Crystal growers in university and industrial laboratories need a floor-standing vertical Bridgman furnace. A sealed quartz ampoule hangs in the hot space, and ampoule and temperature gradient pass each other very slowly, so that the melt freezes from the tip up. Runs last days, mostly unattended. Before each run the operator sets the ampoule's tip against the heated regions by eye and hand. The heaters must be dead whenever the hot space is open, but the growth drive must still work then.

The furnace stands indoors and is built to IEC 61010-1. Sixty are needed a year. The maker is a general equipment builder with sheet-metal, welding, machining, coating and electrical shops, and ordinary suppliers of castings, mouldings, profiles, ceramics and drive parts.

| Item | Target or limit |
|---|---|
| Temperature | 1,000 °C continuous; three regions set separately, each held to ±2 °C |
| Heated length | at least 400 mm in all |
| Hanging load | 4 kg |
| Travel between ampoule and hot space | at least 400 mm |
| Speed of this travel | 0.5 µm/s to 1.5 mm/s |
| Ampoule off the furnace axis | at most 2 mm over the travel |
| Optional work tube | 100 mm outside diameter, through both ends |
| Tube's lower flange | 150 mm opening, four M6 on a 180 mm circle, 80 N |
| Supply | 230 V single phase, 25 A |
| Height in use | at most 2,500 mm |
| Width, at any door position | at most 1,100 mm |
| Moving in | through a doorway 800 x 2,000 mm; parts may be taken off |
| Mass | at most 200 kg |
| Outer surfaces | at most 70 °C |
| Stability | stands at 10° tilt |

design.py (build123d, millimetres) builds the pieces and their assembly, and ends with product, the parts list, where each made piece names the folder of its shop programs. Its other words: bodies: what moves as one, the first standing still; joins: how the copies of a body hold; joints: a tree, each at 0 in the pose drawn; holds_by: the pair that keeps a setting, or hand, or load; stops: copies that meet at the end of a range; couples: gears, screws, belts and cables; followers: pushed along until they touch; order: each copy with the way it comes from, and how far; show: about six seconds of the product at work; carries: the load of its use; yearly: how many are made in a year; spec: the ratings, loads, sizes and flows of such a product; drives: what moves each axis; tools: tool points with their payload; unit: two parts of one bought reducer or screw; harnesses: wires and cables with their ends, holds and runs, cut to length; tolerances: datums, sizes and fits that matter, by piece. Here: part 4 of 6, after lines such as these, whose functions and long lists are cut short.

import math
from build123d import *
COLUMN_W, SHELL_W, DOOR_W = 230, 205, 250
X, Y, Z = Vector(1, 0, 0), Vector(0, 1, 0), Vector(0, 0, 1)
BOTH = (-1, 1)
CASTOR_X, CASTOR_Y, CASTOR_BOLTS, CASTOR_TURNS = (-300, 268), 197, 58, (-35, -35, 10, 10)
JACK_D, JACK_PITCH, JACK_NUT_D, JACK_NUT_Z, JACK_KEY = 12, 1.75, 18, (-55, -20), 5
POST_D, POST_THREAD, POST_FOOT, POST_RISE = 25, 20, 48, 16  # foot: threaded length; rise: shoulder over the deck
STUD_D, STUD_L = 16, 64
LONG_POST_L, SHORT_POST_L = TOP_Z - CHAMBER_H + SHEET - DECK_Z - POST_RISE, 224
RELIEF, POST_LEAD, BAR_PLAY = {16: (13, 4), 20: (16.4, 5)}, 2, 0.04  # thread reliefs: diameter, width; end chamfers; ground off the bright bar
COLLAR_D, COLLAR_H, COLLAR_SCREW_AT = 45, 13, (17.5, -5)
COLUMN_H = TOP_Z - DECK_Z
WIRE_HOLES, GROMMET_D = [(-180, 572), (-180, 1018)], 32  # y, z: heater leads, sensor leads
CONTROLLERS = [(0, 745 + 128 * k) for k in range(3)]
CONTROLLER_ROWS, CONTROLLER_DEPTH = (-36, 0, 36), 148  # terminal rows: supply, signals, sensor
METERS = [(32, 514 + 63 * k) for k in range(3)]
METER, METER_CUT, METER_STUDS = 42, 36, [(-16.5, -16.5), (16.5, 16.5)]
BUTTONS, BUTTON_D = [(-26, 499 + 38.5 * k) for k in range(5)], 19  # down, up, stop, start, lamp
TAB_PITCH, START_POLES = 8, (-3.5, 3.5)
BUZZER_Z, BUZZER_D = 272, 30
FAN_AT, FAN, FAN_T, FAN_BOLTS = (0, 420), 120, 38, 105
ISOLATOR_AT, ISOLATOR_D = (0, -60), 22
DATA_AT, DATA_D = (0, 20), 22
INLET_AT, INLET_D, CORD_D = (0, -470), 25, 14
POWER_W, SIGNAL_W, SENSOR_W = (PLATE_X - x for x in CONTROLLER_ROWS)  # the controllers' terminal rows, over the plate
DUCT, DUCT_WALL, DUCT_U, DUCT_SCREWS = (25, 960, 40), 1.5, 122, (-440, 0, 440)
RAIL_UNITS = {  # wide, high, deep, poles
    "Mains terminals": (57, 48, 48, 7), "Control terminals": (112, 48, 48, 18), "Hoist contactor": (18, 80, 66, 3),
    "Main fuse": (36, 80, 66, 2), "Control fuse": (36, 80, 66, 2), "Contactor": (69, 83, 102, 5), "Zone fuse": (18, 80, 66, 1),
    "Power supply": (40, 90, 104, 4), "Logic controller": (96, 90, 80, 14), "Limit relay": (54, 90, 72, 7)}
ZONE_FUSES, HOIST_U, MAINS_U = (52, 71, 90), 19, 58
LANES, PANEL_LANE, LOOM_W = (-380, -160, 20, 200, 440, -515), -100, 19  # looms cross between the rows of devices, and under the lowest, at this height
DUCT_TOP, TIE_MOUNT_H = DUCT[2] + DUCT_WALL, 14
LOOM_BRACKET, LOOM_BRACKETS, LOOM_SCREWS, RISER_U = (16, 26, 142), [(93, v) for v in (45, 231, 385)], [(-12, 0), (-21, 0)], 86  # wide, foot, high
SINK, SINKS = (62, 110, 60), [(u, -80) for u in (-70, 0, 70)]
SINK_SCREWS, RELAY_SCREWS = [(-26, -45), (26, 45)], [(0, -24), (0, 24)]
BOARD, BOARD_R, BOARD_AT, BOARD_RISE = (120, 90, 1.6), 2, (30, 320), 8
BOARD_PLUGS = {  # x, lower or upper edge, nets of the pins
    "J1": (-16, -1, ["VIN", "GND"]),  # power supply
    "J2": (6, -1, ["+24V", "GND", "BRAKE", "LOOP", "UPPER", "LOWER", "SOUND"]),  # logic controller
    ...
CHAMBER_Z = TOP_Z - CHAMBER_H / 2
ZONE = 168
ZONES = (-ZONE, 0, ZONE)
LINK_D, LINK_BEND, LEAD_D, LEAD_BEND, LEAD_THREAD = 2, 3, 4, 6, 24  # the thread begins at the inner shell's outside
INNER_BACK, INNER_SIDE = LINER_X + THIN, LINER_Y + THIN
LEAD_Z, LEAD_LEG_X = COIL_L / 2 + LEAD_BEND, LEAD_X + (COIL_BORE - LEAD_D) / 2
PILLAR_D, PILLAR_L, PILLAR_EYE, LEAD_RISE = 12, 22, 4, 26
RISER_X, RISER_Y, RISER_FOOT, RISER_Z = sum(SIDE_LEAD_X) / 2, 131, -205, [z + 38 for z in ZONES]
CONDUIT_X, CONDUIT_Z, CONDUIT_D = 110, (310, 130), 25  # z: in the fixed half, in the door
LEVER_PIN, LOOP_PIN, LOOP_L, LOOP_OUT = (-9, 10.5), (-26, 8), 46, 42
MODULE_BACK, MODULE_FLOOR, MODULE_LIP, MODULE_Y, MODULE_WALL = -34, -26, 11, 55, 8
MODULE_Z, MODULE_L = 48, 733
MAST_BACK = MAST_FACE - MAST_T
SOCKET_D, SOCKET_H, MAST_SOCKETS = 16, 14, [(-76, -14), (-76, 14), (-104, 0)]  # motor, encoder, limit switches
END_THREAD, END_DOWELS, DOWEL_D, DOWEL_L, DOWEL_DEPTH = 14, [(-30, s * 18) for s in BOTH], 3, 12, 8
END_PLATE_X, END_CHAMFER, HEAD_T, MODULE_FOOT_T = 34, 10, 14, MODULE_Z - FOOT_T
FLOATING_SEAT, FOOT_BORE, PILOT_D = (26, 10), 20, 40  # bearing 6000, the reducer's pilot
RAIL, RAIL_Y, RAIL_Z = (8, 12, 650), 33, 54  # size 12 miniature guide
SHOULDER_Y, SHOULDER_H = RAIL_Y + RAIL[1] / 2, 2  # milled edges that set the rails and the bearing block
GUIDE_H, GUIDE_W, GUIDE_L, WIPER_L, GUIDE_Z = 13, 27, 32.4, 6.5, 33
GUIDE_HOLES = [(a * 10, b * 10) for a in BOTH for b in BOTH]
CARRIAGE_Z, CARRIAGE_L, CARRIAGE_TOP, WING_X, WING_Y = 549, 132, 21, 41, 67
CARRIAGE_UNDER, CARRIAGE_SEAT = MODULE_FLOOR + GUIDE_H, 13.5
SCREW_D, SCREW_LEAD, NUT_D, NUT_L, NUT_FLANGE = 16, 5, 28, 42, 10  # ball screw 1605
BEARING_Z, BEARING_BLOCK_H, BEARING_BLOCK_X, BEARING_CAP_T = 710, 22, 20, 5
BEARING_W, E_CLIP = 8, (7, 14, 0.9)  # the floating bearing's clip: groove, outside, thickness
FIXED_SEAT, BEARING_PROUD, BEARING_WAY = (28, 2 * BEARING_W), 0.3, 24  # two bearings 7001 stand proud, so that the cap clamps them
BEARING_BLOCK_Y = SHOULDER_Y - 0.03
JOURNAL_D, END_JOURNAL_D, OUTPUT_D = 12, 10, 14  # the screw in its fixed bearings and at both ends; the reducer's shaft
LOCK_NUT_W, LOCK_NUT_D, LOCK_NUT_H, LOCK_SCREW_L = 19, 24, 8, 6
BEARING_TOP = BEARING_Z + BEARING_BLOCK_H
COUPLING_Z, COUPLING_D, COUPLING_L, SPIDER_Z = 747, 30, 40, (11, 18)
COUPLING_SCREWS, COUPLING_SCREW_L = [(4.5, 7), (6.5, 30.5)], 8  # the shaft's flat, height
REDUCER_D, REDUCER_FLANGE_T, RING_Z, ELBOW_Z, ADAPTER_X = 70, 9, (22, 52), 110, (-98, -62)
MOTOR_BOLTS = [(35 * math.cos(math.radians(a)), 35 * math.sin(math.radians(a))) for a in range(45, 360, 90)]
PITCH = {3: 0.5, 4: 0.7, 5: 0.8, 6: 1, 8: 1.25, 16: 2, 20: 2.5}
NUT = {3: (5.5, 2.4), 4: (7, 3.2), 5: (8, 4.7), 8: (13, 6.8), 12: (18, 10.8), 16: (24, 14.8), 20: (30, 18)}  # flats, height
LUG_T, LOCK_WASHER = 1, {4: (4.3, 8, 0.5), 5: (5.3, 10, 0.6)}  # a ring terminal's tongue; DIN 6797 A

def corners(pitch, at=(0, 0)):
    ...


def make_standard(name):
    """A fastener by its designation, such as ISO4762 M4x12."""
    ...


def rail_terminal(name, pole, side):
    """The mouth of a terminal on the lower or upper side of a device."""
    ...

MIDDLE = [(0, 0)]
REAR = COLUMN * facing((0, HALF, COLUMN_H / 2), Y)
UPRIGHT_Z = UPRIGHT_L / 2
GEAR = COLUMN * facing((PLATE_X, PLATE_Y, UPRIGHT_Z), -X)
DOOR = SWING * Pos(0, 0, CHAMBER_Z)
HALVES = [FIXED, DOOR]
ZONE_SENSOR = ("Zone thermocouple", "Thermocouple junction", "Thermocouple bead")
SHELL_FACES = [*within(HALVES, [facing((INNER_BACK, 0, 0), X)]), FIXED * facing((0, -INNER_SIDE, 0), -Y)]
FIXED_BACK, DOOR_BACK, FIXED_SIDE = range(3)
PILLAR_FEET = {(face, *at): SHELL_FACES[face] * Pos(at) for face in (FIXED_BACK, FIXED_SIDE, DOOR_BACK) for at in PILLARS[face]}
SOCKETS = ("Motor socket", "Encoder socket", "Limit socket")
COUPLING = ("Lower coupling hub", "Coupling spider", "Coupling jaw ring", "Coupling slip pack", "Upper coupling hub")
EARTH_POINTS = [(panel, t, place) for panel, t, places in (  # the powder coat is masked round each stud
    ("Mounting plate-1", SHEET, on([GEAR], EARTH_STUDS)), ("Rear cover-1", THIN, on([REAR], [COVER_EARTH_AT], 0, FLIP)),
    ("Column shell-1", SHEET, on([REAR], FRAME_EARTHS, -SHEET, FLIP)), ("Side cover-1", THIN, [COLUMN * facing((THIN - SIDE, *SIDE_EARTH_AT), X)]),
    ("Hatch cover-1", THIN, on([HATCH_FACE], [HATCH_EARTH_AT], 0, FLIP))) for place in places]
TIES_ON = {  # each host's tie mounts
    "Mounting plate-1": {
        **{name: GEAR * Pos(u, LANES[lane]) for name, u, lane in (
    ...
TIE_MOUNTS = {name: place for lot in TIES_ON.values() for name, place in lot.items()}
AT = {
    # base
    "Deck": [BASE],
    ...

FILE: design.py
FASTENERS = {
    "Castor screw": "ISO7380 M6x12", "Post washer": "ISO7089 M20", "Post jack nut": "ISO4035 M20", "Post nut": "ISO4032 M20",
    "Collar screw": "ISO4762 M5x16", "Support washer": "ISO7089 M16", "Support nut": "ISO4032 M16",
    "Side cover nut": "CLINCH M4", "Side cover screw": "ISO7380 M4x8", "Rear cover nut": "CLINCH M4", "Rear cover screw": "ISO7380 M4x8",
    "Ammeter nut": "ISO4032 M3", "Fan screw": "ISO7380 M4x10", "Mounting plate screw": "ISO7380 M5x10", "DIN rail screw": "ISO7380 M4x6",
    "Duct screw": "ISO7380 M4x6", "Heat sink screw": "ISO4762 M4x8", "Relay screw": "ISO4762 M4x10", "Servo drive screw": "ISO4762 M4x8",
    "Board standoff": "STANDOFF M3x10", "Board screw": "ISO7380 M3x8", "Earth stud": "STUD M5x16", "Earth washer": "ISO7089 M5", "Earth nut": "ISO4032 M5",
    "Chamber nut": "CLINCH M6", "Chamber screw": "ISO4762 M6x12", "Door cover screw": "ISO7380 M4x8", "Shell earth stud": "STUD M5x16",
    "Shell earth nut": "ISO4032 M5", "Strip screw": "ISO7380 M4x8", "Retainer nut": "CLINCH M5", "Retainer screw": "ISO4762 M5x50",
    "Terminal nut": "ISO4032 M4", "Lug nut": "ISO4032 M4", "Thermocouple stud": "STUD M3x16", "Thermocouple nut": "ISO4032 M3", "Hinge screw": "ISO10642 M5x12",
    "Handle screw": "ISO4762 M5x40", "Latch screw": "ISO7380 M3x5", "Keeper screw": "ISO7380 M3x5", "Switch screw": "ISO4762 M3x20",
    "Mast bolt": "ISO4762 M8x30", "Mast washer": "ISO7089 M8", "Mast nut": "ISO4032 M8", "Module screw": "ISO4762 M5x25",
    "Module foot screw": "ISO4762 M4x40", "Module head screw": "ISO4762 M4x20", "Module cover screw": "ISO7380 M3x8", "Module cover top screw": "ISO10642 M3x8",
    "Rail screw": "ISO4762 M3x10", "Carriage screw": "ISO4762 M3x30", "Ball nut screw": "ISO4762 M5x20", "Bearing block screw": "ISO4762 M5x45",
    "Bearing cap screw": "ISO4762 M4x12", "Coupling screw": f"ISO4026 M4x{COUPLING_SCREW_L}", "Reducer screw": "ISO4762 M5x20",
    "Motor screw": "ISO4762 M4x16", "Arm plate screw": "ISO4762 M5x16", "Arm screw": "ISO10642 M6x20", "Rod clamp screw": "ISO4762 M4x16",
    "Pinch screw": "ISO4762 M4x16", "Module dowel": f"ISO2338 {DOWEL_D}x{DOWEL_L}", "Cable clamp screw": "ISO4762 M4x25",
    "Loom bracket screw": "ISO7380 M4x6", "Pillar stud": "STUD M3x10", "Chamber washer": "ISO7089 M6", "Bearing circlip": f"DIN6799 {E_CLIP[0]}",
    "Terminal back nut": "ISO4032 M4", "Bush stud": "STUD M3x16", "Bush nut": "ISO4032 M3", "Hatch nut": "CLINCH M4", "Hatch screw": "ISO7380 M4x8",
    "Anchor screw": "ISO7380 M6x12",
}


def placed(name, piece=None):
    piece = piece or make_standard(FASTENERS[name])
    return [place * piece for place in AT[name]]


# ================================================================ pieces, joins and order
def made(material, finish, *names, **more):
    return {n: {"folder": n.lower().replace(" ", "_"), "material": material, "finish": finish, **more} for n in names}


def unit(name, finish, grams, **more):
    return {"bought": name, "finish": finish, "grams": grams, **more}


def thread(d, z0, z1, at=((0, 0),), male=False, pitch=None):
    return [{"male": male, "d": d, "pitch": pitch or PITCH[d], "from": [x, y, z0], "to": [x, y, z1]} for x, y in at]


def tapped(d, starts, way, depth):
    return [{"male": False, "d": d, "pitch": PITCH[d], "from": list(s), "to": list(Vector(s) + way * depth)} for s in starts]


def gland(name, d, grams):
    return unit(name, "black plastic", grams, material="PA6", threads=thread(d, 0, -10, male=True, pitch=1.5))


def mast_socket(kind):
    return unit(f"panel socket M12 {kind}, M16 thread, with lead", "nickel", 25, material="brass", threads=thread(SOCKET_D, 0, -10, male=True, pitch=1.5))


def push_button(contacts):
    return unit(f"stainless push button switch 19, 250 V 5 A, {contacts}", STEEL, 22, threads=thread(BUTTON_D, 0, -18, male=True, pitch=1))


def panel_nut(d, pitch, height):
    return unit(f"panel lock nut M{d}x{pitch}", "nickel", round(d * height / 18), material="brass", threads=thread(d, 0, height, pitch=pitch))


def post_foot():
    return thread(POST_THREAD, -POST_FOOT, -RELIEF[POST_THREAD][1], male=True)


WHITE, BLACK, FIBRE, STEEL, ALUMINIUM = "white paint", "black paint", "#f3f1ec ceramic", "stainless steel", "aluminium"
CASTOR = "levelling swivel castor, wheel 50, plate 73, 250 kg"
CONTROLLER = "programmable PID temperature controller 230 V 20 W, type K, 50 segments, cut-out 92"
AMMETER = "moving-iron panel ammeter 10 A"
TOUCH = "touch screen 5 inch 24 V 4 W"
FAN_UNIT = "axial fan 120 x 38 with shaded-pole motor, 230 V 18 W, 2600 rpm"
ISOLATOR = "rotary isolator switch 2-pole 32 A 400 V with detent"
BEADED = "thermocouple type K in alumina beads, 160 long"
HINGE = "stainless stop hinge 60 x 68, opens 110 degrees"
LATCH = "stainless over-centre toggle latch 75 x 28 with keeper"
SWITCH = "plunger door interlock switch 250 V 5 A with return spring, makes after 1.5 of travel"
GUIDE = "miniature profile rail size 12 x 650 with two long ball blocks and wipers"
BALL_SCREW = "ball screw 16 x 5 C7 with flanged nut, wipers and machined ends"
ANGULAR = "angular contact ball bearing 7001, 12 x 28 x 8, sealed and greased for life"
SLIP_COUPLING = "friction slip clutch with backlash-free jaw coupling 30 x 40, bores 10 and 14, set to 0.3 N m"
GEARBOX = "right-angle planetary reducer size 60, 100:1, 40 N m"
SERVO_UNIT = "AC servo motor size 60, 230 V 200 W 0.64 N m 3000 rpm with absolute encoder and 24 V brake 1.3 N m"

STAINLESS = ("Post washer", "Post jack nut", "Post nut", "Support washer", "Support nut", "Side cover screw", "Rear cover screw", "Fan screw",
             "Door cover screw", "Strip screw", "Terminal nut", "Lug nut", "Thermocouple nut", "Hinge screw", "Latch screw", "Keeper screw",
             "Switch screw", "Mast bolt", "Module screw", "Reducer screw", "Motor screw", "Arm plate screw", "Rod clamp screw",
             "Mast washer", "Mast nut", "Shell earth stud", "Shell earth nut", "Thermocouple stud", "Pillar stud", "Module cover top screw",
             "Terminal back nut", "Bush stud", "Bush nut", "Hatch screw", "Anchor screw", "Retainer screw")
LEAD_OUTS = ("Short lead out", "Long lead out", "Lead out")

PIECES = {
    **made("mild steel S235", WHITE, "Deck", "Base rail", "Cross rail", "Castor pad", "Outrigger", "Column top", "Column upright", "Liner bracket", "Hinge backing",
           "Door cover tab", "Front post bearer", "Rear post bearer", "Switch pad"),
    **made("steel DC01", WHITE, "Base skirt", "Base end", "Column shell", "Side cover", "Rear cover", "Chamber front wall", "Chamber rear wall",
           "Chamber roof", "Chamber floor", "Door front wall", "Door rear wall", "Door end plate", "Door cover", "Door cover end", "Hatch cover"),
    **made("steel DC01", BLACK, "End retainer"),
    **made("PC V0", "black plastic", "Fascia"),
    **made("galvanised steel DX51D", "zinc steel", "Mounting plate", "Loom bracket"),
    **made("stainless steel 304", STEEL, "Support plate", "Inner shell", "Liner shelf", "Slotted strip", "Handle bar", "Handle standoff",
           "Mast foot", "Mast gusset", "Mast pad", "Bearing spacer", "Fixed inner shell",
           "Upper throat guard", "Lower throat guard", "Door throat guard"),
    **made("stainless steel 310", STEEL, "Hanging rod"),
    **made("stainless steel 304", STEEL, "Long post", threads=post_foot()),
    **made("stainless steel 304", STEEL, "Short post", threads=post_foot() + thread(STUD_D, SHORT_POST_L + STUD_L, SHORT_POST_L + RELIEF[STUD_D][1], male=True)),
    **made("mild steel S235", "blackened steel", "Mast back"),
    **made("ceramic fibre board", FIBRE, "Zone block", "Fixed zone block", "Coil floor", "End block", "End collar"),
    **made("kanthal FeCrAl", "dark grey steel", "Heating coil", "Coil link"),
    **made("kanthal FeCrAl", "dark grey steel", *LEAD_OUTS, threads=thread(LEAD_D, 0, -LEAD_THREAD, male=True)),
    **made("aluminium 6063-T6", ALUMINIUM, "Module body", "Module cover"),
    **made("aluminium 6061-T6", ALUMINIUM, "Module head", "Carriage", "Bearing block", "Bearing cap", "Rod clamp"),
    **made("aluminium 6061-T6", "black anodised aluminium", "Module foot"),
    **made("aluminium 6061-T6", WHITE, "Arm plate", "Arm"),
    **made("FR4", "green plastic", "Relay board"),
    **{name: {"bought": size, **({"finish": STEEL} if name in STAINLESS else {})} for name, size in FASTENERS.items()},
    "Castor plate": unit(CASTOR, "zinc steel", 230, material="steel"),
    "Castor body": unit(CASTOR, "#efe9e4 paint", 330, material="aluminium"),
    "Castor wheel": unit(CASTOR, "black plastic", 55, material="PA6"),
    "Castor thumbwheel": unit(CASTOR, "#c4283c plastic", 10, material="PA6"),
    "Castor nut": unit(CASTOR, "zinc steel", 40, material="steel", threads=thread(JACK_D, *JACK_NUT_Z, pitch=JACK_PITCH)),
    "Castor foot": unit(CASTOR, "black plastic", 70, material="steel", threads=thread(JACK_D, JACK_NUT_Z[1], -56, male=True, pitch=JACK_PITCH)),
    "Clamp collar": unit("stainless slit clamp collar 25 x 45 x 13", STEEL, 105, material="stainless steel 304",
                         threads=tapped(5, [(COLLAR_SCREW_AT[0], 0.8, COLLAR_H / 2)], Y, 13)),
    "Earth lock washer": unit("toothed lock washer DIN 6797 A for M5", "zinc steel", 0.2, material="steel"),
    **{name: unit(f"stainless toothed lock washer DIN 6797 A for M{d}", STEEL, grams, material="stainless steel 304")
       for name, d, grams in (("Shell lock washer", 5, 0.2), ("Strip lock washer", 4, 0.1), ("Door cover lock washer", 4, 0.1), ("Hatch lock washer", 4, 0.1))},
    "Grommet": unit("open cable grommet 32, silicone", "black rubber", 5, material="silicone"),
    "Motor socket": mast_socket("power, M-coded, 6 poles, 630 V 8 A"),
    "Encoder socket": mast_socket("screened, 8 poles"),
    "Limit socket": mast_socket("4 poles"),
    "Cable clamp": unit("twin cable clamp for 2 x 7", "black plastic", 7, material="PA6"),
    "Inlet gland": gland("cable gland M25 for the 3 x 4 mm2 supply cord", INLET_D, 22),
    "Conduit gland": gland("gland M25 for flexible conduit 21", CONDUIT_D, 20),
    "Inlet gland nut": panel_nut(INLET_D, 1.5, 5),
    "Conduit gland nut": panel_nut(CONDUIT_D, 1.5, 5),
    "Button nut": panel_nut(BUTTON_D, 1, 3),
    "Buzzer nut": panel_nut(BUZZER_D, 1, 4),
    "Rear fitting nut": panel_nut(DATA_D, 1, 5),
    "Controller": unit(CONTROLLER, "#8d9092 plastic", 560, material="PC"),
    "Controller display": unit(CONTROLLER, "#141c16 plastic", 20, material="PC"),
    "Controller clip": unit("ratchet panel clip for a 92 cut-out", "black plastic", 15, material="PC"),
    "Ammeter": unit(AMMETER, "#e4e4e8 plastic", 58, material="PC", threads=thread(3, 0, -12, METER_STUDS, male=True)),
    "Ammeter pointer": unit(AMMETER, BLACK, 0.1, material="aluminium"),
    "Ammeter window": unit(AMMETER, "clear", 2, material="PC"),
    "Ammeter adjuster": unit(AMMETER, "black plastic", 0.1, material="PC"),
    "Push button": push_button("normally open"),
    "Stop button": push_button("normally closed"),
    "Start button": push_button("two poles, normally open"),
    "Power lamp": unit("stainless LED pilot lamp 19, 230 V 0.5 W", STEEL, 20, threads=thread(BUTTON_D, 0, -18, male=True, pitch=1)),
    "Touch screen": unit(TOUCH, "black plastic", 330, material="ABS V0"),
    "Touch screen display": unit(TOUCH, "#c9f1f7 plastic", 20, material="PC"),
    "Touch screen clip": unit("ratchet panel clip for a 144 x 110 cut-out", "black plastic", 25, material="PC"),
    "Buzzer": unit("stainless panel buzzer 30, 24 V 0.5 W", STEEL, 45, threads=thread(BUZZER_D, 0, -18, male=True, pitch=1)),
    "Fan frame": unit(FAN_UNIT, BLACK, 440, material="aluminium",
                      threads=thread(4, 0, -12, corners(FAN_BOLTS)) + thread(4, -FAN_T, 12 - FAN_T, corners(FAN_BOLTS))),
    "Fan impeller": unit(FAN_UNIT, "black plastic", 110, material="PBT-GF30"),
    "Isolator": unit(ISOLATOR, "yellow plastic", 30, material="PC", threads=thread(ISOLATOR_D, 0, -9, male=True, pitch=1)),
    "Isolator knob": unit(ISOLATOR, "red plastic", 15, material="PC"),
    "Isolator contacts": unit(ISOLATOR, "grey plastic", 130, material="PA6"),
    "Data socket": unit("panel socket RJ45 for RS-485, M22", "black plastic", 20, material="PA6", threads=thread(DATA_D, 0, -26, male=True, pitch=1)),
    "DIN rail": unit("top-hat rail 35 x 7.5 x 210", "zinc steel", 75, material="steel"),
    "Wire duct": unit("slotted wiring duct 25 x 40 x 960", "grey plastic", 170, material="PVC"),
    "Duct cover": unit("snap-on cover for wiring duct 25 x 960", "grey plastic", 60, material="PVC"),
    "Tie mount": unit("self-adhesive stand-off cable tie mount 16 x 16 x 14", "white plastic", 2, material="PA6"),
    "Lead pillar": unit("steatite lacing pillar 12 x 22, M3", "white ceramic", 6, material="ceramic steatite", threads=thread(3, 0, 11)),
    "Guard spacer": unit("steatite spacer 12 x 15 for M5", "white ceramic", 4, material="ceramic steatite"),
    "Mains terminals": unit("rail terminal blocks 7 x 6 mm2 with bridges, 41 A", "grey plastic", 140, material="PA6"),
    "Control terminals": unit("rail terminal blocks 18 x 2.5 mm2 with bridges, 24 A", "grey plastic", 150, material="PA6"),
    "Main fuse": unit("rail fuse holder 2-pole with fuses 10 x 38, 25 A", "white plastic", 130, material="PA6"),
    "Control fuse": unit("rail fuse holder 2-pole with fuses 10 x 38, 4 A", "white plastic", 130, material="PA6"),
    "Zone fuse": unit("rail fuse holder with fast fuse 10 x 38, 10 A", "white plastic", 65, material="PA6"),
    "Contactor": unit("contactor 3-pole 32 A with auxiliary contact, coil 230 V", "dark grey plastic", 620, material="PA6"),
    "Hoist contactor": unit("modular contactor 2-pole 20 A, coil 230 V", "light grey plastic", 130, material="PA6"),
    "Power supply": unit("rail power supply 230 V to 24 V 60 W", "grey plastic", 330, material="PC"),
    "Logic controller": unit("logic controller 24 V 5 W, 8 inputs, 6 outputs with pulse train", "light grey plastic", 300, material="PC"),
    "Limit relay": unit("over-temperature limit relay, three type K inputs, 24 V 3 W", "light grey plastic", 200, material="PC"),
    "Heat sink": unit("relay heat sink 62 x 110 x 60, 2 K/W", ALUMINIUM, 410, material="aluminium", threads=thread(4, SINK[2], SINK[2] - 10, RELAY_SCREWS)),
    "Solid state relay": unit("solid-state relay 240 V 25 A, input 4 to 32 V", "black plastic", 100),
    "Servo drive": unit("servo drive 230 V 200 W", "dark grey plastic", 850),
    "Terminal bush": unit("steatite flanged lead-through bush 18 x 38 x 13 for M4", "white ceramic", 15, material="ceramic steatite"),
    "Liner packing": unit("ceramic fibre blanket strip 30 x 8 x 260, squeezed to 4", FIBRE, 8, material="ceramic fibre"),
    "Zone thermocouple": unit(BEADED, "white ceramic", 11, material="ceramic Al2O3"),
    "Thermocouple junction": unit(BEADED, "dark grey steel", 1),
    "Thermocouple bead": unit(BEADED, "white ceramic", 0.5, material="ceramic Al2O3"),
    "Limit thermocouple": unit("thermocouple type K in alumina sheath, 90 long", "white ceramic", 7, material="ceramic Al2O3"),
    "Thermocouple head": unit("steatite thermocouple terminal block 40 with two screw clamps", "white ceramic", 40, material="ceramic steatite"),
    "Hinge frame leaf": unit(HINGE, STEEL, 105, material="stainless steel 304"),
    "Hinge door leaf": unit(HINGE, STEEL, 80, material="stainless steel 304"),
    "Latch base": unit(LATCH, "chrome", 12, material="stainless steel 304"),
    "Latch lever": unit(LATCH, "chrome", 22, material="stainless steel 304"),
    "Latch loop": unit(LATCH, "chrome", 14, material="stainless steel 304"),
    "Latch keeper": unit(LATCH, "chrome", 10, material="stainless steel 304"),
    "Door switch": unit(SWITCH, "black plastic", 22, material="PBT-GF30"),
    "Switch plunger": unit(SWITCH, "black plastic", 2, material="PBT-GF30"),
    "Guide rail": unit(GUIDE, "steel", 420, material="steel"),
    "Guide block": unit(GUIDE, "steel", 50, material="steel", threads=tapped(3, [(GUIDE_H, y, z) for y, z in GUIDE_HOLES], -X, 4.2)),
    "Guide wiper": unit(GUIDE, "#2f7d46 plastic", 2, material="acetal (POM)"),

    "Ball screw": unit(BALL_SCREW, "steel", 1000, material="steel",
                       threads=thread(12, BEARING_TOP - MODULE_Z + 14, BEARING_TOP - MODULE_Z + 3, male=True, pitch=1)),
    "Ball nut": unit(BALL_SCREW, "steel", 190, material="steel"),
    "Fixed bearing outer": unit(ANGULAR, "steel", 15, material="steel"),
    "Fixed bearing inner": unit(ANGULAR, "steel", 7, material="steel"),
    "Floating bearing outer": {"bought": "BEARING 6000"},
    "Floating bearing inner": {"bought": "BEARING 6000"},
    "Buffer": unit("rubber buffer 12 x 10 with stud M4", "black rubber", 3, material="rubber NBR", threads=thread(4, 0, -8, male=True)),
    "Limit switch": unit("inductive limit switch M8, 24 V, normally closed", "nickel", 20,
                         threads=thread(8, 0, MAST_BACK - MODULE_FLOOR - 2, male=True, pitch=1)),
    "Bearing lock nut": unit("precision lock nut M12x1 for a ball screw's fixed end, 19 square", "blackened steel", 14, material="steel",
                             threads=thread(JOURNAL_D, 0, LOCK_NUT_H, pitch=1) + tapped(4, [(LOCK_NUT_D / 2, 0, LOCK_NUT_H / 2)], -X, LOCK_SCREW_L)),
    "Lock nut set screw": unit("set screw M4 x 6 with brass tip", "blackened steel", 0.5, material="steel", threads=thread(4, 0, -LOCK_SCREW_L, male=True)),
    **{name: unit(SLIP_COUPLING, ALUMINIUM, 23, material="aluminium", threads=tapped(4, [(COUPLING_D / 2, 0, z)], -X, COUPLING_D / 2 - flat - 0.5))
       for name, (flat, z) in zip(COUPLING[::4], COUPLING_SCREWS)},
    "Coupling jaw ring": unit(SLIP_COUPLING, ALUMINIUM, 5, material="aluminium"),
    "Coupling slip pack": unit(SLIP_COUPLING, "blackened steel", 20, material="steel"),
    "Coupling spider": unit(SLIP_COUPLING, "red plastic", 3, material="TPU"),
    "Reducer flange": unit(GEARBOX, BLACK, 260, material="aluminium"),
    "Reducer ring": unit(GEARBOX, "nickel", 620, material="steel"),
    "Reducer elbow": unit(GEARBOX, BLACK, 950, material="aluminium", threads=tapped(4, [(ADAPTER_X[0], y, ELBOW_Z + z) for y, z in MOTOR_BOLTS], X, 12)),
    "Reducer output": unit(GEARBOX, "steel", 160, material="steel"),
    "Reducer input": unit(GEARBOX, "steel", 150, material="steel"),
    "Servo motor": unit(SERVO_UNIT, BLACK, 1440, material="aluminium"),
    "Servo shaft": unit(SERVO_UNIT, "steel", 60, material="steel"),
    "Servo rating plate": unit(SERVO_UNIT, ALUMINIUM, 4, material="aluminium"),
}


def copies(*names, share=(0, 1)):
    """The copies of these pieces; share (k, n) takes the k-th of n equal parts of each."""
    k, n = share
    return [f"{name}-{i + 1}" for name in names for i in range(len(AT[name]) * k // n, len(AT[name]) * (k + 1) // n)]


def direction(place, way):
    return [round(v, 6) for v in (place * Pos(way)).position - place.position]


def fit_copies(lot, way=Z, travel=45):
    """Steps that put these copies; way is where each comes from, in its own frame."""
    ways = {}
    for copy in lot:
        name, _, number = copy.rpartition("-")
        ways.setdefault(tuple(direction(AT[name][int(number) - 1], way)), []).append(copy)
    return [put(same, v, travel) for v, same in ways.items()]


def fit(*names, share=(0, 1), **how):
    return [step for name in names for step in fit_copies(copies(name, share=share), **how)]


def put(lot, way, travel):
    return {"put": lot, "from": list(way), "travel": travel}


def group(name, steps, way, travel):
    return [{"group": name, "steps": steps}, put(["@" + name], way, travel)]


def joined(names, to, how):
    """Each piece's copies are shared out evenly, in turn, among the copies listed in to."""
    return [[copy, host, how] for name in names for k, host in enumerate(to) for copy in copies(name, share=(k, len(to)))]


def shell_steps(half, walls, ends):
    """Welds a half's outer shell; walls are those on its own -y and +y sides."""
    across, sides = direction(HALVES[half], Y), []
    for k, name in enumerate(walls):
        sides.append([{"put": [name + "-1"]}, *fit("Liner bracket", share=(2 * half + 1 - k, 4), way=-Y),
                      *(fit("Hinge backing", share=(half, 2)) if "rear" in name else []),
                      *([] if half else fit("Switch pad", "Chamber nut", share=(k, 2), travel=10)), *([] if half or k else fit("Hatch nut", travel=10))])
    return [*sides[0], *[put([end], across, 40) for end in ends], *group(walls[1].lower(), sides[1], across, 70), *fit("Retainer nut", share=(half, 2), travel=10)]


INNER_SHELLS, ZONE_BLOCKS = copies("Fixed inner shell", "Inner shell"), copies("Fixed zone block", "Zone block")
GUARDS = (("Upper throat guard", "Lower throat guard"), ("Door throat guard",))  # the fixed half's, the door's
ZONE_LEADS = [copies(*names, share=(k, 3)) for names in (LEAD_OUTS[:2], LEAD_OUTS[2:]) for k in range(3)]
PILLARS_OF = [[f"-{k}" for k, (face, *_) in enumerate(PILLAR_FEET, 1) if (face == DOOR_BACK) == half] for half in range(2)]


def pillar_copies(name, half):
    return [name + number for number in PILLARS_OF[half]]


def heater_steps(zone):
    own, links = dict(share=(zone, 6)), copies("Coil link", share=(zone, 6))
    return [{"put": [ZONE_BLOCKS[zone]]}, *fit("Heating coil", travel=ZONE, **own), put(links[::2], -Z, 15), put(links[1::2], Z, 15),
            put(ZONE_LEADS[zone], Z, 45), *fit("Coil floor", way=-Z, travel=15, **own)]


def lining_steps(half):
    """Stacks fibre, heaters and sensors in a half's inner shell on the bench, from the lower shelf up, and slides that into the outer shell."""
    mine, out, tag = dict(share=(half, 2)), direction(HALVES[half], -X), ("fixed", "door")[half]
    upper, lower = copies("End block", **mine)
    steps = [{"put": [INNER_SHELLS[half]]}, *fit("Liner shelf", **mine), *fit("Shell earth stud", "Bush stud", way=-Z, **mine),
             *(fit("Thermocouple stud", way=-Z) if half else []), *fit_copies(pillar_copies("Pillar stud", half), -Z), *fit_copies(pillar_copies("Lead pillar", half)),
             put([lower], out, 170), *[step for zone in range(3 * half, 3 * half + 3) for step in group(f"heater {zone + 1}", heater_steps(zone), out, 200)],
             *group(f"{tag} upper end", [{"put": [upper]}, *fit("Liner packing", **mine)], out, 170),
             *fit("Terminal back nut", "Terminal bush", "Bush nut", "Terminal nut", travel=30, **mine)]
    if half:
        steps += [*fit("Thermocouple head", "Thermocouple nut", travel=30), *fit("Limit thermocouple", way=-X, travel=170),
                  *[put(copies(*ZONE_SENSOR, share=(k, 3)), out, 170) for k in range(3)]]
    return [*fit("Conduit gland", "Conduit gland nut", travel=60, **mine), *group(f"{tag} liner", steps, out, 200), *fit("Slotted strip", way=-X, **mine),
            *fit("Strip lock washer", "Strip screw", "End collar", "End retainer", "Guard spacer", **mine), *fit(*GUARDS[half]),
            *fit("Retainer screw", **mine)]


def earth_steps(panel):
    shares = [(k, len(EARTH_POINTS)) for k, (host, *_) in enumerate(EARTH_POINTS) if host == panel]
    return [step for share in shares for step in fit("Earth stud", share=share, way=-Z) + fit("Earth lock washer", "Earth washer", "Earth nut", share=share)]


def fan_steps(k):
    return [put(copies("Fan frame", "Fan impeller", share=(k, 2)), -Y, 30), *fit("Fan screw", share=(k, 2))]


def castor_steps(k):
    parts = copies("Castor plate", "Castor body", "Castor wheel", "Castor thumbwheel", "Castor nut", "Castor foot", share=(k, 4))
    return put(parts, -Z, 30)


CABINET_STEPS = [
    {"put": ["Deck-1"]}, *fit("Base rail", "Cross rail", way=-Y, travel=60), *fit("Castor pad", "Base skirt", "Outrigger", way=-Z, travel=60), *fit("Base end", way=-X),
    *group("column", [{"put": ["Column shell-1"]}, *fit("Side cover nut", "Rear cover nut", travel=10), *fit("Column upright", travel=COLUMN_H),
                      *fit("Column top"), *earth_steps("Column shell-1")], Z, 30),
    *[castor_steps(k) for k in range(4)],
    *[{"put": copies("Castor screw")[k::4], "path": [[0, 0, -14], [x, y, 0]]} for k, (x, y) in enumerate(corners(CASTOR_BOLTS))],
    *fit("Post washer", share=(0, 2)),
    *[step for k, name in enumerate(copies("Long post", "Short post"))
      for step in group(f"post {k + 1}", [{"put": [name]}, *fit("Post jack nut", share=(k, 3), way=-Z, travel=50)], Z, 50)],
    *fit("Post washer", share=(1, 2)), *fit("Post nut"),
]
SUPPORT_STEPS = [
    put(copies("Clamp collar", share=(0, 2)), Z, 220), *fit("Collar screw", share=(0, 2), travel=25),
    *fit("Support nut", "Support washer", share=(0, 2), way=-Z, travel=70), *fit("Support plate", travel=220),
    put(copies("Clamp collar", share=(1, 2)), Z, 220), *fit("Collar screw", share=(1, 2), travel=25), *fit("Support washer", "Support nut", share=(1, 2)),
]
FIXED_STEPS = [
    *shell_steps(0, ("Chamber rear wall", "Chamber front wall"), copies("Chamber roof", "Chamber floor")),
    *[{"put": [bearer], "path": [[-100, 0, 0], [0, -s * 40, 0], [-100, 0, 0]]} for s, bearer in zip(BOTH, copies("Front post bearer", "Rear post bearer"))],
    *[put(copies("Latch base", "Latch lever", "Latch loop", share=(k, 2)), -Y, 20) for k in range(2)], *fit("Latch screw"),
    *[{"put": copies("Door switch", "Switch plunger", share=(k, 2)), "path": [[-12, 0, 0], [0, s * 60, 0], [80, 0, 0]]} for k, s in enumerate(BOTH)],
    *fit("Switch screw"), *lining_steps(0),
]
DOOR_STEPS = [
    *shell_steps(1, ("Door front wall", "Door rear wall"), copies("Door end plate")),
    *fit("Handle standoff", "Handle bar", "Handle screw", "Latch keeper", "Keeper screw"), *lining_steps(1),
]
MODULE_STEPS = [
    {"put": ["Module body-1"]}, *fit("Module dowel"), *fit("Guide rail", way=X), *fit("Rail screw"),
    *[put(copies("Guide block", "Guide wiper", share=(k, 4)), Z, 320) for k in range(4)],
    *group("screw and carriage", [{"put": copies("Ball screw", "Ball nut")}, *fit("Carriage", travel=320), *fit("Ball nut screw")], X, 70),
    *fit("Carriage screw"),
    *group("fixed bearing", [{"put": ["Bearing block-1"]}, *[put(copies("Fixed bearing outer", "Fixed bearing inner", share=(k, 2)), Z, 30) for k in range(2)],
                             *fit("Bearing cap", "Bearing cap screw"), *fit("Buffer", share=(1, 2))], Z, 100),
    *fit("Bearing block screw", "Bearing spacer", "Bearing lock nut", "Lock nut set screw", travel=60), put(copies(*COUPLING), Z, 60),
    put(copies("Floating bearing outer", "Floating bearing inner"), -Z, 30), *fit("Bearing circlip", way=-X, travel=20),
    *group("module foot", [{"put": ["Module foot-1"]}, *fit("Buffer", share=(0, 2))], -Z, 30),
    *fit("Module foot screw"), *fit("Module head", way=-Z), *fit("Module head screw"),
]
SWITCHGEAR = tuple(RAIL_UNITS)
MOUNTS = {host: [copy for copy, name in zip(copies("Tie mount"), TIE_MOUNTS) if name in lot] for host, lot in TIES_ON.items()}
GEAR_STEPS = [
    {"put": ["Mounting plate-1"]}, *fit("Board standoff", way=-Z), *earth_steps("Mounting plate-1"),
    *fit("DIN rail", "DIN rail screw", "Wire duct", "Duct screw", "Heat sink", "Heat sink screw", "Solid state relay", "Relay screw", "Servo drive",
         "Servo drive screw", "Relay board", "Board screw", "Loom bracket", "Loom bracket screw", *SWITCHGEAR), put(MOUNTS["Mounting plate-1"], -X, 20),
]
REAR_STEPS = [
    {"put": ["Rear cover-1"]}, *earth_steps("Rear cover-1"), *fan_steps(0),
    put(copies("Isolator", "Isolator knob"), Y, 30), *fit("Data socket", "Rear fitting nut", "Inlet gland", "Inlet gland nut"),
    *fit("Isolator contacts", way=-Z), put(MOUNTS["Rear cover-1"], -Y, 20),
]
ORDER = [
    *CABINET_STEPS, *SUPPORT_STEPS,
    *group("fixed half", FIXED_STEPS, Z, 800),
    *[{"put": copies(name, share=(k, 2)), "path": [[-60, 0, 0], [0, s * 40, 0], [-COLUMN_W, 0, 0]]}
      for name in ("Chamber washer", "Chamber screw") for k, s in enumerate(BOTH)],
    *group("door", DOOR_STEPS, X, 100),
    *[put(copies("Hinge frame leaf", "Hinge door leaf", share=(k, 2)), Y - X / 2, 40) for k in range(2)], *fit("Hinge screw", travel=14),
    *fit(*SOCKETS, "Anchor screw"),
    *group("mast", [{"put": ["Mast foot-1"]}, *fit("Mast back", "Mast pad"), put(["Mast gusset-1"], -Y, 20), put(["Mast gusset-2"], Y, 20)], Z, 50),
    *fit("Mast washer", share=(0, 2)), *fit("Mast bolt"), *fit("Mast washer", share=(1, 2)),
    *fit("Mast nut", "Cable clamp", "Cable clamp screw"), put(MOUNTS["Mast back-1"] + MOUNTS["Column shell-1"], -X, 20), put(MOUNTS["Deck-1"], Z, 20),
    *group("module", MODULE_STEPS, Z, 800), *fit("Module screw", "Limit switch"),
    put(copies("Reducer flange", "Reducer ring", "Reducer elbow", "Reducer output", "Reducer input"), Z, 50),
    *[put([screw], Z, 25) for screw in copies("Reducer screw")], *fit("Coupling screw"),
    put(copies("Servo motor", "Servo shaft", "Servo rating plate"), -X, 50), *fit("Motor screw", travel=20),
    *fit("Module cover", way=X), *fit("Module cover top screw", "Module cover screw"),
    *group("arm", [{"put": ["Arm plate-1"]}, *fit("Arm", "Arm screw", "Rod clamp", "Rod clamp screw")], X, 30),
    *fit("Arm plate screw"), *fit("Hanging rod", way=-Z, travel=60), *fit("Pinch screw"),
    *group("switchgear", GEAR_STEPS, -X, 260), *fit("Mounting plate screw"), *fit("Grommet", way=-Z, travel=15),
    *fit("Fascia"), *[put(copies("Controller", "Controller display", share=(k, 3)), -Y, 170) for k in range(3)],
    *fit("Controller clip", way=-Z, travel=160),
    *[put(copies("Ammeter", "Ammeter pointer", "Ammeter window", "Ammeter adjuster", share=(k, 3)), -Y, 45) for k in range(3)],
    *fit("Ammeter nut", "Push button", "Stop button", "Start button", "Power lamp", "Button nut", "Buzzer", "Buzzer nut"),
    put(copies("Touch screen", "Touch screen display"), -Y, 50), *fit("Touch screen clip", way=-Z),
    *fit("Lug nut", "Shell lock washer", "Shell earth nut", travel=30),
    *group("hatch cover", [{"put": ["Hatch cover-1"]}, *earth_steps("Hatch cover-1"), *fan_steps(1)], Y, 45), *fit("Hatch lock washer", "Hatch screw"),
    *group("door cover", [{"put": ["Door cover-1"]}, *fit("Door cover end"), *fit("Door cover tab", way=-X, travel=60)], direction(DOOR, X), 40),
    *fit("Door cover lock washer", "Door cover screw"), *fit("Duct cover", travel=6), put(MOUNTS["Duct cover-1"], -X, 20),
    *group("rear cover", REAR_STEPS, Y, 90), *fit("Rear cover screw"),
    *group("side cover", [{"put": ["Side cover-1"]}, *earth_steps("Side cover-1")], -X, 45), *fit("Side cover screw"),
]

END_PLATES = copies("Chamber roof", "Chamber floor", "Door end plate")
JOINS = [
    # MIG welds, ground flush where they show
    *joined(["Base skirt", "Base end", "Base rail", "Cross rail", "Column shell"], ["Deck-1"], "weld"),
    *joined(["Castor pad"], copies("Base rail")[:1], "weld"),
    *joined(["Outrigger"], copies("Base rail")[1:], "weld"),
    *joined(["Outrigger"], copies("Cross rail")[::2], "weld"),
    *joined(["Column top", "Column upright"], ["Column shell-1"], "weld"),
    *[[end, side, "weld"] for end in END_PLATES[:2] for side in copies("Chamber front wall", "Chamber rear wall")],
    *[[end, side, "weld"] for end in END_PLATES[2:] for side in copies("Door front wall", "Door rear wall")],
    *joined(["Liner bracket"], copies("Chamber front wall", "Chamber rear wall", "Door rear wall", "Door front wall"), "weld"),
    *joined(["Switch pad"], copies("Chamber rear wall", "Chamber front wall"), "weld"),
    *joined(["Hinge backing"], copies("Chamber rear wall", "Door rear wall"), "weld"),
    *[[f"{side} post bearer-1", host, "weld"] for side in ("Front", "Rear") for host in ("Chamber floor-1", f"Chamber {side.lower()} wall-1")],
    *joined(["Door cover end"], ["Door cover-1"], "weld"),
    *joined(["Door cover tab"], copies("Door cover end"), "weld"),
    # TIG welds
    *joined(["Liner shelf"], INNER_SHELLS, "weld"),
    *joined(["Mast back", "Mast gusset"], ["Mast foot-1"], "weld"),
    *joined(["Mast gusset", "Mast pad"], ["Mast back-1"], "weld"),
    *[[f"Coil link-{7 * zone + k}", f"Heating coil-{8 * zone + k + n}", "weld"] for zone in range(6) for k in range(1, 8) for n in (0, 1)],
    *[[ZONE_LEADS[zone][n], f"Heating coil-{8 * zone + 1 + 7 * n}", "weld"] for zone in range(6) for n in (0, 1)],
    # refractory cement
    *joined(["Heating coil", "Coil floor"], ZONE_BLOCKS, "glue"),
    *joined(["Fixed zone block"], INNER_SHELLS[:1], "glue"),
    *joined(["Zone block"], INNER_SHELLS[1:], "glue"),
    *joined(["End block"], INNER_SHELLS, "glue"),
    *joined(["Liner packing"], copies("End block")[::2], "glue"),
    *[[sensor, head, "glue"] for sensor, head in zip(copies("Limit thermocouple", "Zone thermocouple"), copies("Thermocouple head"))],
    # clinched and pressed
    *joined(["Side cover nut", "Rear cover nut"], ["Column shell-1"], "press"),
    *joined(["Chamber nut"], copies("Chamber rear wall", "Chamber front wall"), "press"),
    *joined(["Retainer nut"], END_PLATES, "press"),
    *joined(["Hatch nut"], ["Chamber rear wall-1"], "press"),
    *joined(["Shell earth stud", "Bush stud"], INNER_SHELLS, "press"),
    *joined(["Thermocouple stud"], INNER_SHELLS[1:], "press"),
    *[[stud, shell, "press"] for half, shell in enumerate(INNER_SHELLS) for stud in pillar_copies("Pillar stud", half)],
    *joined(["Board standoff"], ["Mounting plate-1"], "press"),
    *joined(["Earth stud"], [panel for panel, *_ in EARTH_POINTS], "press"),
    *joined(["Module dowel"], ["Module body-1"], "press"),
    *joined(["Floating bearing inner"], ["Ball screw-1"], "press"),
    # inside bought units
    *joined(["Castor thumbwheel"], copies("Castor nut"), "press"),
    *joined(["Guide wiper"], copies("Guide block"), "press"),
    *joined(["Ammeter pointer"], copies("Ammeter"), "press"),
    *joined(["Ammeter window"], copies("Ammeter"), "glue"),
    *joined(["Ammeter adjuster"], copies("Ammeter window"), "press"),
    *joined(["Zone thermocouple", "Thermocouple bead"], copies("Thermocouple junction"), "glue"),
    # adhesive pads
    *[[copy, host, "glue"] for host, lot in MOUNTS.items() for copy in lot],
    # clips
    *joined(["Duct cover"], copies("Wire duct"), "snap"),
    *joined(["Clamp collar"], copies("Long post") * 2, "clamp"),
    *joined(["Rod clamp"], ["Hanging rod-1"], "clamp"),
    *joined(["Controller clip"], copies("Controller"), "clamp"),
    *joined(["Touch screen clip"], ["Touch screen-1"], "clamp"),
    *joined(SWITCHGEAR[:3], ["DIN rail-1"], "snap"),
    *joined(SWITCHGEAR[3:7], ["DIN rail-2"], "snap"),
    *joined(SWITCHGEAR[7:], ["DIN rail-3"], "snap"),
]

IN_BOTH_HALVES = ("Liner bracket", "Hinge backing", "Hinge screw", "Liner shelf", "Shell earth stud", "Shell lock washer", "Shell earth nut", "Slotted strip",
                  "Strip screw", "Strip lock washer", "End retainer", "Guard spacer", "Retainer nut", "Retainer screw", "Conduit gland", "Conduit gland nut", "End block",
                  "End collar", "Liner packing", "Heating coil", "Coil link", "Coil floor", "Terminal back nut", "Terminal bush", "Bush stud", "Bush nut",
                  "Terminal nut", "Lug nut")
BODIES = {
    "frame": ["Deck-1"],
    "door": copies(*IN_BOTH_HALVES, share=(1, 2)) + pillar_copies("Pillar stud", 1) + pillar_copies("Lead pillar", 1) + copies(
        "Door front wall", "Door rear wall", "Door end plate", "Door cover", "Door cover end", "Door cover tab", "Door cover screw", *ZONE_SENSOR,
        "Inner shell", "Zone block", "Lead out", "Limit thermocouple", "Thermocouple head", "Thermocouple stud", "Thermocouple nut",
        "Hinge door leaf", "Handle standoff", "Handle bar", "Handle screw", "Latch keeper", "Keeper screw", "Door cover lock washer",
        "Door throat guard"),
    "carriage": copies("Carriage", "Guide block", "Guide wiper", "Carriage screw", "Ball nut", "Ball nut screw", "Arm plate", "Arm plate screw", "Arm",
                       "Arm screw", "Rod clamp", "Rod clamp screw", "Pinch screw", "Hanging rod"),
    "screw": copies("Ball screw", "Fixed bearing inner", "Floating bearing inner", "Bearing spacer", "Bearing lock nut", "Lock nut set screw", "Bearing circlip",
                    *COUPLING, "Coupling screw", "Reducer output"),
    "rotor": copies("Servo shaft", "Reducer input"),
    **{f"plunger {k}": [f"Switch plunger-{k}"] for k in (1, 2)},
    **{f"impeller {k}": [f"Fan impeller-{k}"] for k in (1, 2)},
    "knob": ["Isolator knob-1"],
    **{f"lever {k}": [f"Latch lever-{k}"] for k in (1, 2)},
    **{f"loop {k}": [f"Latch loop-{k}"] for k in (1, 2)},
    **{f"castor {k + 1}": [f"Castor body-{k + 1}"] for k in range(4)},
    **{f"thumbwheel {k + 1}": copies("Castor thumbwheel", "Castor nut", share=(k, 4)) for k in range(4)},
    **{f"foot {k + 1}": [f"Castor foot-{k + 1}"] for k in range(4)},
    **{f"wheel {k + 1}": [f"Castor wheel-{k + 1}"] for k in range(4)},
}


def hinge(name, carrier, moves, place, axis=Z, **more):
    """A hinge at the place, about the axis in that place's frame."""
    return {"name": name, "type": "hinge", "on": carrier, "moves": moves, "at": list(place.position), "axis": direction(place, axis), **more}


def slide(*words, **more):
    return {**hinge(*words, **more), "type": "slide"}


def latches(lever, loop):
    return {f"{joint} {k}": value for joint, value in (("lever", lever), ("loop", loop)) for k in (1, 2)}


LATCHING = [latches(60, 18), latches(60, -2), latches(30, -23), latches(0, -LOOP_OUT)]  # clear, hooked, drawing, over centre


def bores(places, z, position, **more):
    return [{"at": [x, y, z], "size": "H7", "position": position, **more} for x, y in places]


def drawing(datums, features):
    return {"general": "ISO 2768-mK", "datums": [list(at) for at in datums], "features": features}


def module_end_drawing(seat_z):
    z = -DOWEL_DEPTH / 2
    return drawing([(0, MODULE_Y - 15, 0), (*END_DOWELS[0], z)], bores(END_DOWELS, z, 0.05) + bores(MIDDLE, seat_z, 0.05, ra=1.6))


TOLERANCES = {
    "Module body": drawing([(MODULE_FLOOR, 0, MODULE_L / 2), (MODULE_FLOOR + SHOULDER_H / 2, SHOULDER_Y, MODULE_L / 2)],
                           bores(END_DOWELS, DOWEL_DEPTH / 2, 0.08) + bores(END_DOWELS, MODULE_L - DOWEL_DEPTH / 2, 0.08)),
    "Module foot": module_end_drawing(-FLOATING_SEAT[1] / 2),
    "Module head": module_end_drawing(-HEAD_T / 2),
    "Bearing block": drawing([(MODULE_FLOOR, 0, BEARING_BLOCK_H / 2), (0, BEARING_BLOCK_Y, BEARING_BLOCK_H / 2)],
                             bores(MIDDLE, BEARING_BLOCK_H - FIXED_SEAT[1] / 2, 0.05, ra=0.8)),
    "Carriage": drawing([(CARRIAGE_UNDER, RAIL_Y, 0)], bores(MIDDLE, (NUT_L - CARRIAGE_L) / 2, 0.05)),
}


# Mains 230 V, 21 A: supply cord, inlet gland, isolator, main fuses 25 A, contactor (two poles), mains terminals.
# Each zone, 230 V, 6.1 A: zone fuse 10 A, solid state relay, ammeter, the fixed half's long lead-out, its eight coils, its short lead-out,
#   the lower conduit, the door's rear terminal, its eight coils, its front terminal, the lower conduit again, the switched neutral.
# Control 230 V, fuses 4 A: controllers, power lamp, both fans and power supply. The stop button, normally closed, feeds two contactors that hold
#   themselves, each pulled in by its own pole of the start button. The heaters' coil runs through both door switches and the relay board's heat
#   permit. The hoist contactor feeds the servo drive: the charge can be set with the door open, or drawn out after an alarm, and stop cuts both.
# 24 V, 2.5 A from the power supply, fused 2 A on the relay board: logic controller, touch screen, limit relay, buzzer, jog buttons,
#   limit switches, motor brake, and the alarm loop through the limit relay and the three controllers that holds the heat permit.
# The six thermocouples sit in the door, and reach the controllers and the limit relay through the upper conduit. Each controller fires its relay.
# Motor with brake, encoder and limit switches plug into three sockets at the mast's foot. The logic controller sends the drive pulse and direction.
# Earth: the cord has a stud of its own on the mounting plate; a second feeds both inner shells, a third the terminals for fan, drive, supply,
#   rear cover and column, from which a lead goes on to the side cover. Toothed washers bond each outer shell to its inner one and its cover.
def point(place, x=0, y=0, z=0):
    return [round(v, 2) for v in (place * Pos(x, y, z)).position]


def gear(u, v, w=LOOM_W):
    return point(GEAR, u, v, w)


def ring(name, k, d, out, lift, **more):
    """A ring terminal on the k-th copy, lift above its origin; the wire leaves toward out, in that copy's frame."""
    place = AT[name][k - 1]
    return {"on": f"{name}-{k}", "by": f"ring M{d}", "at": point(place, z=lift), "out": direction(place, out), "row": direction(place, Z), **more}


def earth_ring(k, out):
    """On the toothed washer that bites into the panel."""
    return ring("Earth stud", k, 5, out, EARTH_POINTS[k - 1][1] + LOCK_WASHER[5][2])


def terminals(name, k, by, at, out, row=X, pitch=5, **more):
    place = AT[name][k - 1]
    return {"on": f"{name}-{k}", "by": by, "at": point(place, *at), "out": direction(place, out), "row": direction(place, row), "pitch": pitch, **more}


def poles(name, side, first, last=None, k=1):
    """Ferrules in the lower or upper terminals of a device on a rail, counted from the rear."""
    place, last = AT[name][k - 1], last or first
    return {**terminals(name, k, "ferrule", rail_terminal(name, (first + last) / 2, side), side * Y),
            "pins": {str(n): point(place, *rail_terminal(name, n, side)) for n in range(first, last + 1)}}


def board_plug(ref):
    return {"board": "Relay board-1", "ref": ref}


def plug_u(ref):
    return BOARD_AT[0] + BOARD_PLUGS[ref][0]


def gland_hold(name, k):
    place = AT[name][k - 1]
    return {"by": f"{name}-{k}", "at": point(place, z=8), "along": direction(place, Z)}


def breakout(at, along, place=GEAR):
    return {"at": point(place, *at), "along": direction(place, along)}


def mount(name):
    k = list(TIE_MOUNTS).index(name)
    return {"tie": f"Tie mount-{k + 1}", **breakout((0, 0, LOOM_W), X, AT["Tie mount"][k])}


def bracket(k, w):
    return {"tie": f"Loom bracket-{k}", **breakout((RISER_U, LOOM_BRACKETS[k - 1][1], w), Y)}


def pillar(face, a, z, along):
    """Laced to a steatite pillar with glass-fibre cord; behind the fixed half, before that is set against the column."""
    return {"tie": f"Lead pillar-{list(PILLAR_FEET).index((face, a, z)) + 1}", **breakout((a, z, LEAD_RISE), along, SHELL_FACES[face]),
            **({"after": "Strip screw-1"} if face == FIXED_BACK else {})}


def run(start, *way, **more):
    """Bent by hand along its points, and cut to their length."""
    return {"via": [start, 0, *way], "dressed": True, **more}


def wires(size, amps, *rows):
    """Rows are "net colour pin pin ...": a wire from each pin to the next."""
    return [[net, a, b, f"{size} {colour}", amps] for net, colour, *pins in map(str.split, rows) for a, b in zip(pins, pins[1:])]


def harness(name, ends, holds, runs, wire_list=(), after="Touch screen clip-1", **more):
    return {"name": name, "after": after, "ends": ends, "holds": holds, "runs": runs, "wires": list(wire_list), **more}


LOWER, UPPER = BOTH
ZONE_NUMBERS, ZONE_AMPS, MAINS_AMPS = (1, 2, 3), 6.1, 21
MAINS_WIRE, ZONE_WIRE, CONTROL_WIRE, BUTTON_WIRE, SIGNAL_WIRE = "4 mm2", "1.5 mm2 silicone", "0.75 mm2", "0.5 mm2", "AWG22"
HEATER_WIRE, CHAMBER_WIRE = (f"{size} mm2 nickel-plated mica-glass flex" for size in (1.5, 0.75))  # good for 450 C, with nickel lugs
CONTROLLER_V, METER_V, BUTTON_V = ([z - UPRIGHT_Z for _, z in places] for places in (CONTROLLERS, METERS, BUTTONS))
METER_W, BUTTON_W, SLEEVED = SIGNAL_W - METERS[0][0], SIGNAL_W - BUTTONS[0][0], {"cover": "white sleeve"}
ON_BENCH, CLOSED = "Tie mount-1", "Rear cover screw-1"  # the steps at which the mounting plate is complete, and the rear cover is on
DECK_V = LOOM_W - UPRIGHT_Z
HEATER_V, SENSOR_V = (z - UPRIGHT_Z for _, z in WIRE_HOLES)
DRIVE = AT["Servo drive"][0]


def controller_row(n, row, by="ferrule"):
    return terminals("Controller", n, by, (CONTROLLER_ROWS[row], 0, -CONTROLLER_DEPTH), -Z, Y, 7)


def relay_terminal(n, u, side):
    return terminals("Solid state relay", n, "fork", (u, side * 19, 18), side * Y, X, 28)


def meter_terminal(n, side):
    return terminals("Ammeter", n, "ferrule", (side * 9, 0, -38), -Z)


def button_tabs(name, k=1, pole=0):
    return terminals(name, k, "spade 2.8", (0, pole, -36), -Z, X, TAB_PITCH)


def drive_socket(side, by):
    return terminals("Servo drive", 1, by, (11 * side, -35, 145), Z, Y)


SUPPLY_CORD = harness(
    "Supply cord",
    {"wall": {"by": "open", "at": point(REAR, *INLET_AT, 90), "out": direction(REAR, -Z)},
     "strip": {"by": "strip", **breakout((*INLET_AT, -20), Z, REAR)},
     "isolator": terminals("Isolator contacts", 1, "ferrule", (0, -28, -24), -Y, X, 14), "earth": earth_ring(1, -X)},
    {"gland": gland_hold("Inlet gland", 1), "low": mount("cord low"), "high": mount("cord high"), "loop": mount("cord earth")},
    [["wall", 81, "gland", 30, "strip"],
     run("strip", point(REAR, *INLET_AT, -45), point(REAR, 0, -430, -45), point(REAR, 0, -390, -LOOM_W), "low", **SLEEVED),
     run("low", "high", **SLEEVED), run("high", "isolator", **SLEEVED),
     run("strip", gear(-35, -467, 91), gear(-35, DECK_V, 71), "loop"),  # the earth core is the last to go taut
     run("loop", gear(-160, DECK_V, 71), gear(-160, LANES[-1], 8), "earth")],
    wires(MAINS_WIRE, MAINS_AMPS, "L brown strip.1 isolator.1", "N blue strip.2 isolator.2") + wires(MAINS_WIRE, 0, "PE green-yellow strip.3 earth.1"), CLOSED,
    cables=[{"kind": "3x4 flexible cable", "d": CORD_D, "from": "wall", "to": "strip",
             "cores": [["L", "1", "1", "brown", MAINS_AMPS], ["N", "2", "2", "blue", MAINS_AMPS], ["PE", "3", "3", "green-yellow", 0]]}])
ISOLATOR_LEAD = harness(
    "Isolator lead", {"isolator": terminals("Isolator contacts", 1, "ferrule", (0, -28, -50), -Y, X, 14), "fuse": poles("Main fuse", LOWER, 1, 2)},
    {"tie": mount("duct cover")},
    [run("isolator", gear(-143, -125, SIGNAL_W), gear(-DUCT_U, -190, DUCT_TOP + LOOM_W), "tie"),
     run("tie", gear(-DUCT_U, -355, DUCT_TOP + LOOM_W), gear(-86, -355, 34), "fuse")],
    wires(MAINS_WIRE, MAINS_AMPS, "L1 brown isolator.1 fuse.2", "N1 blue isolator.2 fuse.1"), CLOSED)
FUSED_MAINS = harness(
    "Fused mains", {"fuse": poles("Main fuse", UPPER, 1, 2), "control": poles("Control fuse", UPPER, 1, 2), "contactor": poles("Contactor", UPPER, 4, 5)},
    {}, [run("fuse", gear(-86, -200, 34), gear(-49, -200, 34), "control"), run("fuse", gear(-86, -184, 40), gear(27, -184, 59), "contactor")],
    wires(MAINS_WIRE, 3 * ZONE_AMPS, "L2 brown fuse.2 contactor.5", "N2 blue fuse.1 contactor.4")
    + wires(MAINS_WIRE, 2, "L2 brown fuse.2 control.2", "N2 blue fuse.1 control.1"), ON_BENCH)  # twin ferrules at the main fuses
SWITCHED_MAINS = harness(
    "Switched mains", {"contactor": poles("Contactor", LOWER, 4, 5), "rail": poles("Mains terminals", UPPER, 3, 4)}, {},
    [run("contactor", gear(27, -345, 59), gear(MAINS_U - 4, -395, 22), "rail")],
    wires(MAINS_WIRE, 3 * ZONE_AMPS, "LS brown contactor.5 rail.4", "NS blue contactor.4 rail.3"), ON_BENCH)
ZONE_FEEDS = [harness(
    f"Zone feed {n}", {"rail": poles("Mains terminals", UPPER, 4 + n), "fuse": poles("Zone fuse", LOWER, 1, k=n)}, {},
    [run("rail", gear(MAINS_U + 8 * n, -395, 22), gear(ZONE_FUSES[n - 1], -340, 34), "fuse")], wires(MAINS_WIRE, ZONE_AMPS, f"LS brown rail.{4 + n} fuse.1"), ON_BENCH)
    for n in ZONE_NUMBERS]
ZONE_POWER = harness(
    "Zone power",
    {**{f"fuse{n}": poles("Zone fuse", UPPER, 1, k=n) for n in ZONE_NUMBERS}, **{f"in{n}": relay_terminal(n, -14, LOWER) for n in ZONE_NUMBERS},
     **{f"out{n}": relay_terminal(n, 14, LOWER) for n in ZONE_NUMBERS}, **{f"meter{n}": meter_terminal(n, -1) for n in ZONE_NUMBERS}},
    {"rear": mount("relays rear"), "middle": mount("relays middle"), "front": breakout((103, LANES[1], LOOM_W), X), "edge": mount("relays front"),
     "fork": breakout((205, -110, METER_W + 9), Y)},
    [*[run(hold, gear(u, LANES[1]), gear(u, LANES[1], 79), end)
       for end, u, hold in (("in1", -84, "rear"), ("out1", -56, "rear"), ("in2", -14, "middle"), ("out2", 14, "middle"), ("in3", 56, "middle"), ("out3", 84, "front"))],
     *[run("middle", gear(u + 3, LANES[1]), gear(u, -200, 34), f"fuse{n}") for n, u in zip(ZONE_NUMBERS, ZONE_FUSES)],
     run("rear", "middle"), run("middle", "front"), run("front", "edge"),
     run("edge", gear(205, LANES[1]), gear(205, LANES[1], METER_W + 9), "fork"),
     *[run("fork", gear(205, v, METER_W + 9), f"meter{n}") for n, v in zip(ZONE_NUMBERS, METER_V)]],
    wires(ZONE_WIRE, ZONE_AMPS, *[row for n in ZONE_NUMBERS for row in (f"F{n} brown fuse{n}.1 in{n}.1", f"S{n} black out{n}.1 meter{n}.1")]))


# In the chamber, leads lie over a face of an inner shell: across, up, and out from it.
def over(face, a, z, out=LEAD_RISE):
    return point(SHELL_FACES[face], a, z, out)


def fork(face, a, z, along=X, out=LEAD_RISE):
    return breakout((a, z, out), along, SHELL_FACES[face])


def heater_riser(face, a, rows):
    """Ends, holds and runs from the lowest of three pillars up to rows of terminals: their tag, the first one's number, the way their wires leave."""
    ends = {f"{tag}{n}": ring("Terminal nut", first + 2 * (n - 1), LEAD_D, out, NUT[LEAD_D][1]) for tag, first, out in rows for n in ZONE_NUMBERS}
    ties = [rows[0][0] + level for level in ("", " middle", " top")]
    holds = {tie: pillar(face, a, z, Y) for tie, z in zip(ties, RISER_Z)}
    return ends, holds, [run(ties[0], ties[1]), run(ties[1], ties[2]),
                         *[run(tie, over(face, a, z + LEAD_Z), f"{tag}{n}") for tag, *_ in rows for n, tie, z in zip(ZONE_NUMBERS, ties, ZONES)]]


def hinge_loop(side):
    return {"via": ["fixed gland", 545, [-135, 410, CHAMBER_Z + side * 270], [-50, 460, CHAMBER_Z + side * 170], "door gland"], "cover": "conduit 14"}


RISERS = [heater_riser(FIXED_SIDE, RISER_X, [("feed", 2, -X), ("fixed", 1, X)]),
          heater_riser(DOOR_BACK, RISER_Y, [("in", 8, X)]), heater_riser(DOOR_BACK, -RISER_Y, [("out", 7, -X)])]
GAP_Y, GLAND_OUT, SIDE_Y = 185, CONDUIT_X - INNER_BACK, INNER_SIDE + LEAD_RISE
HEATERS = harness(
    "Heaters",
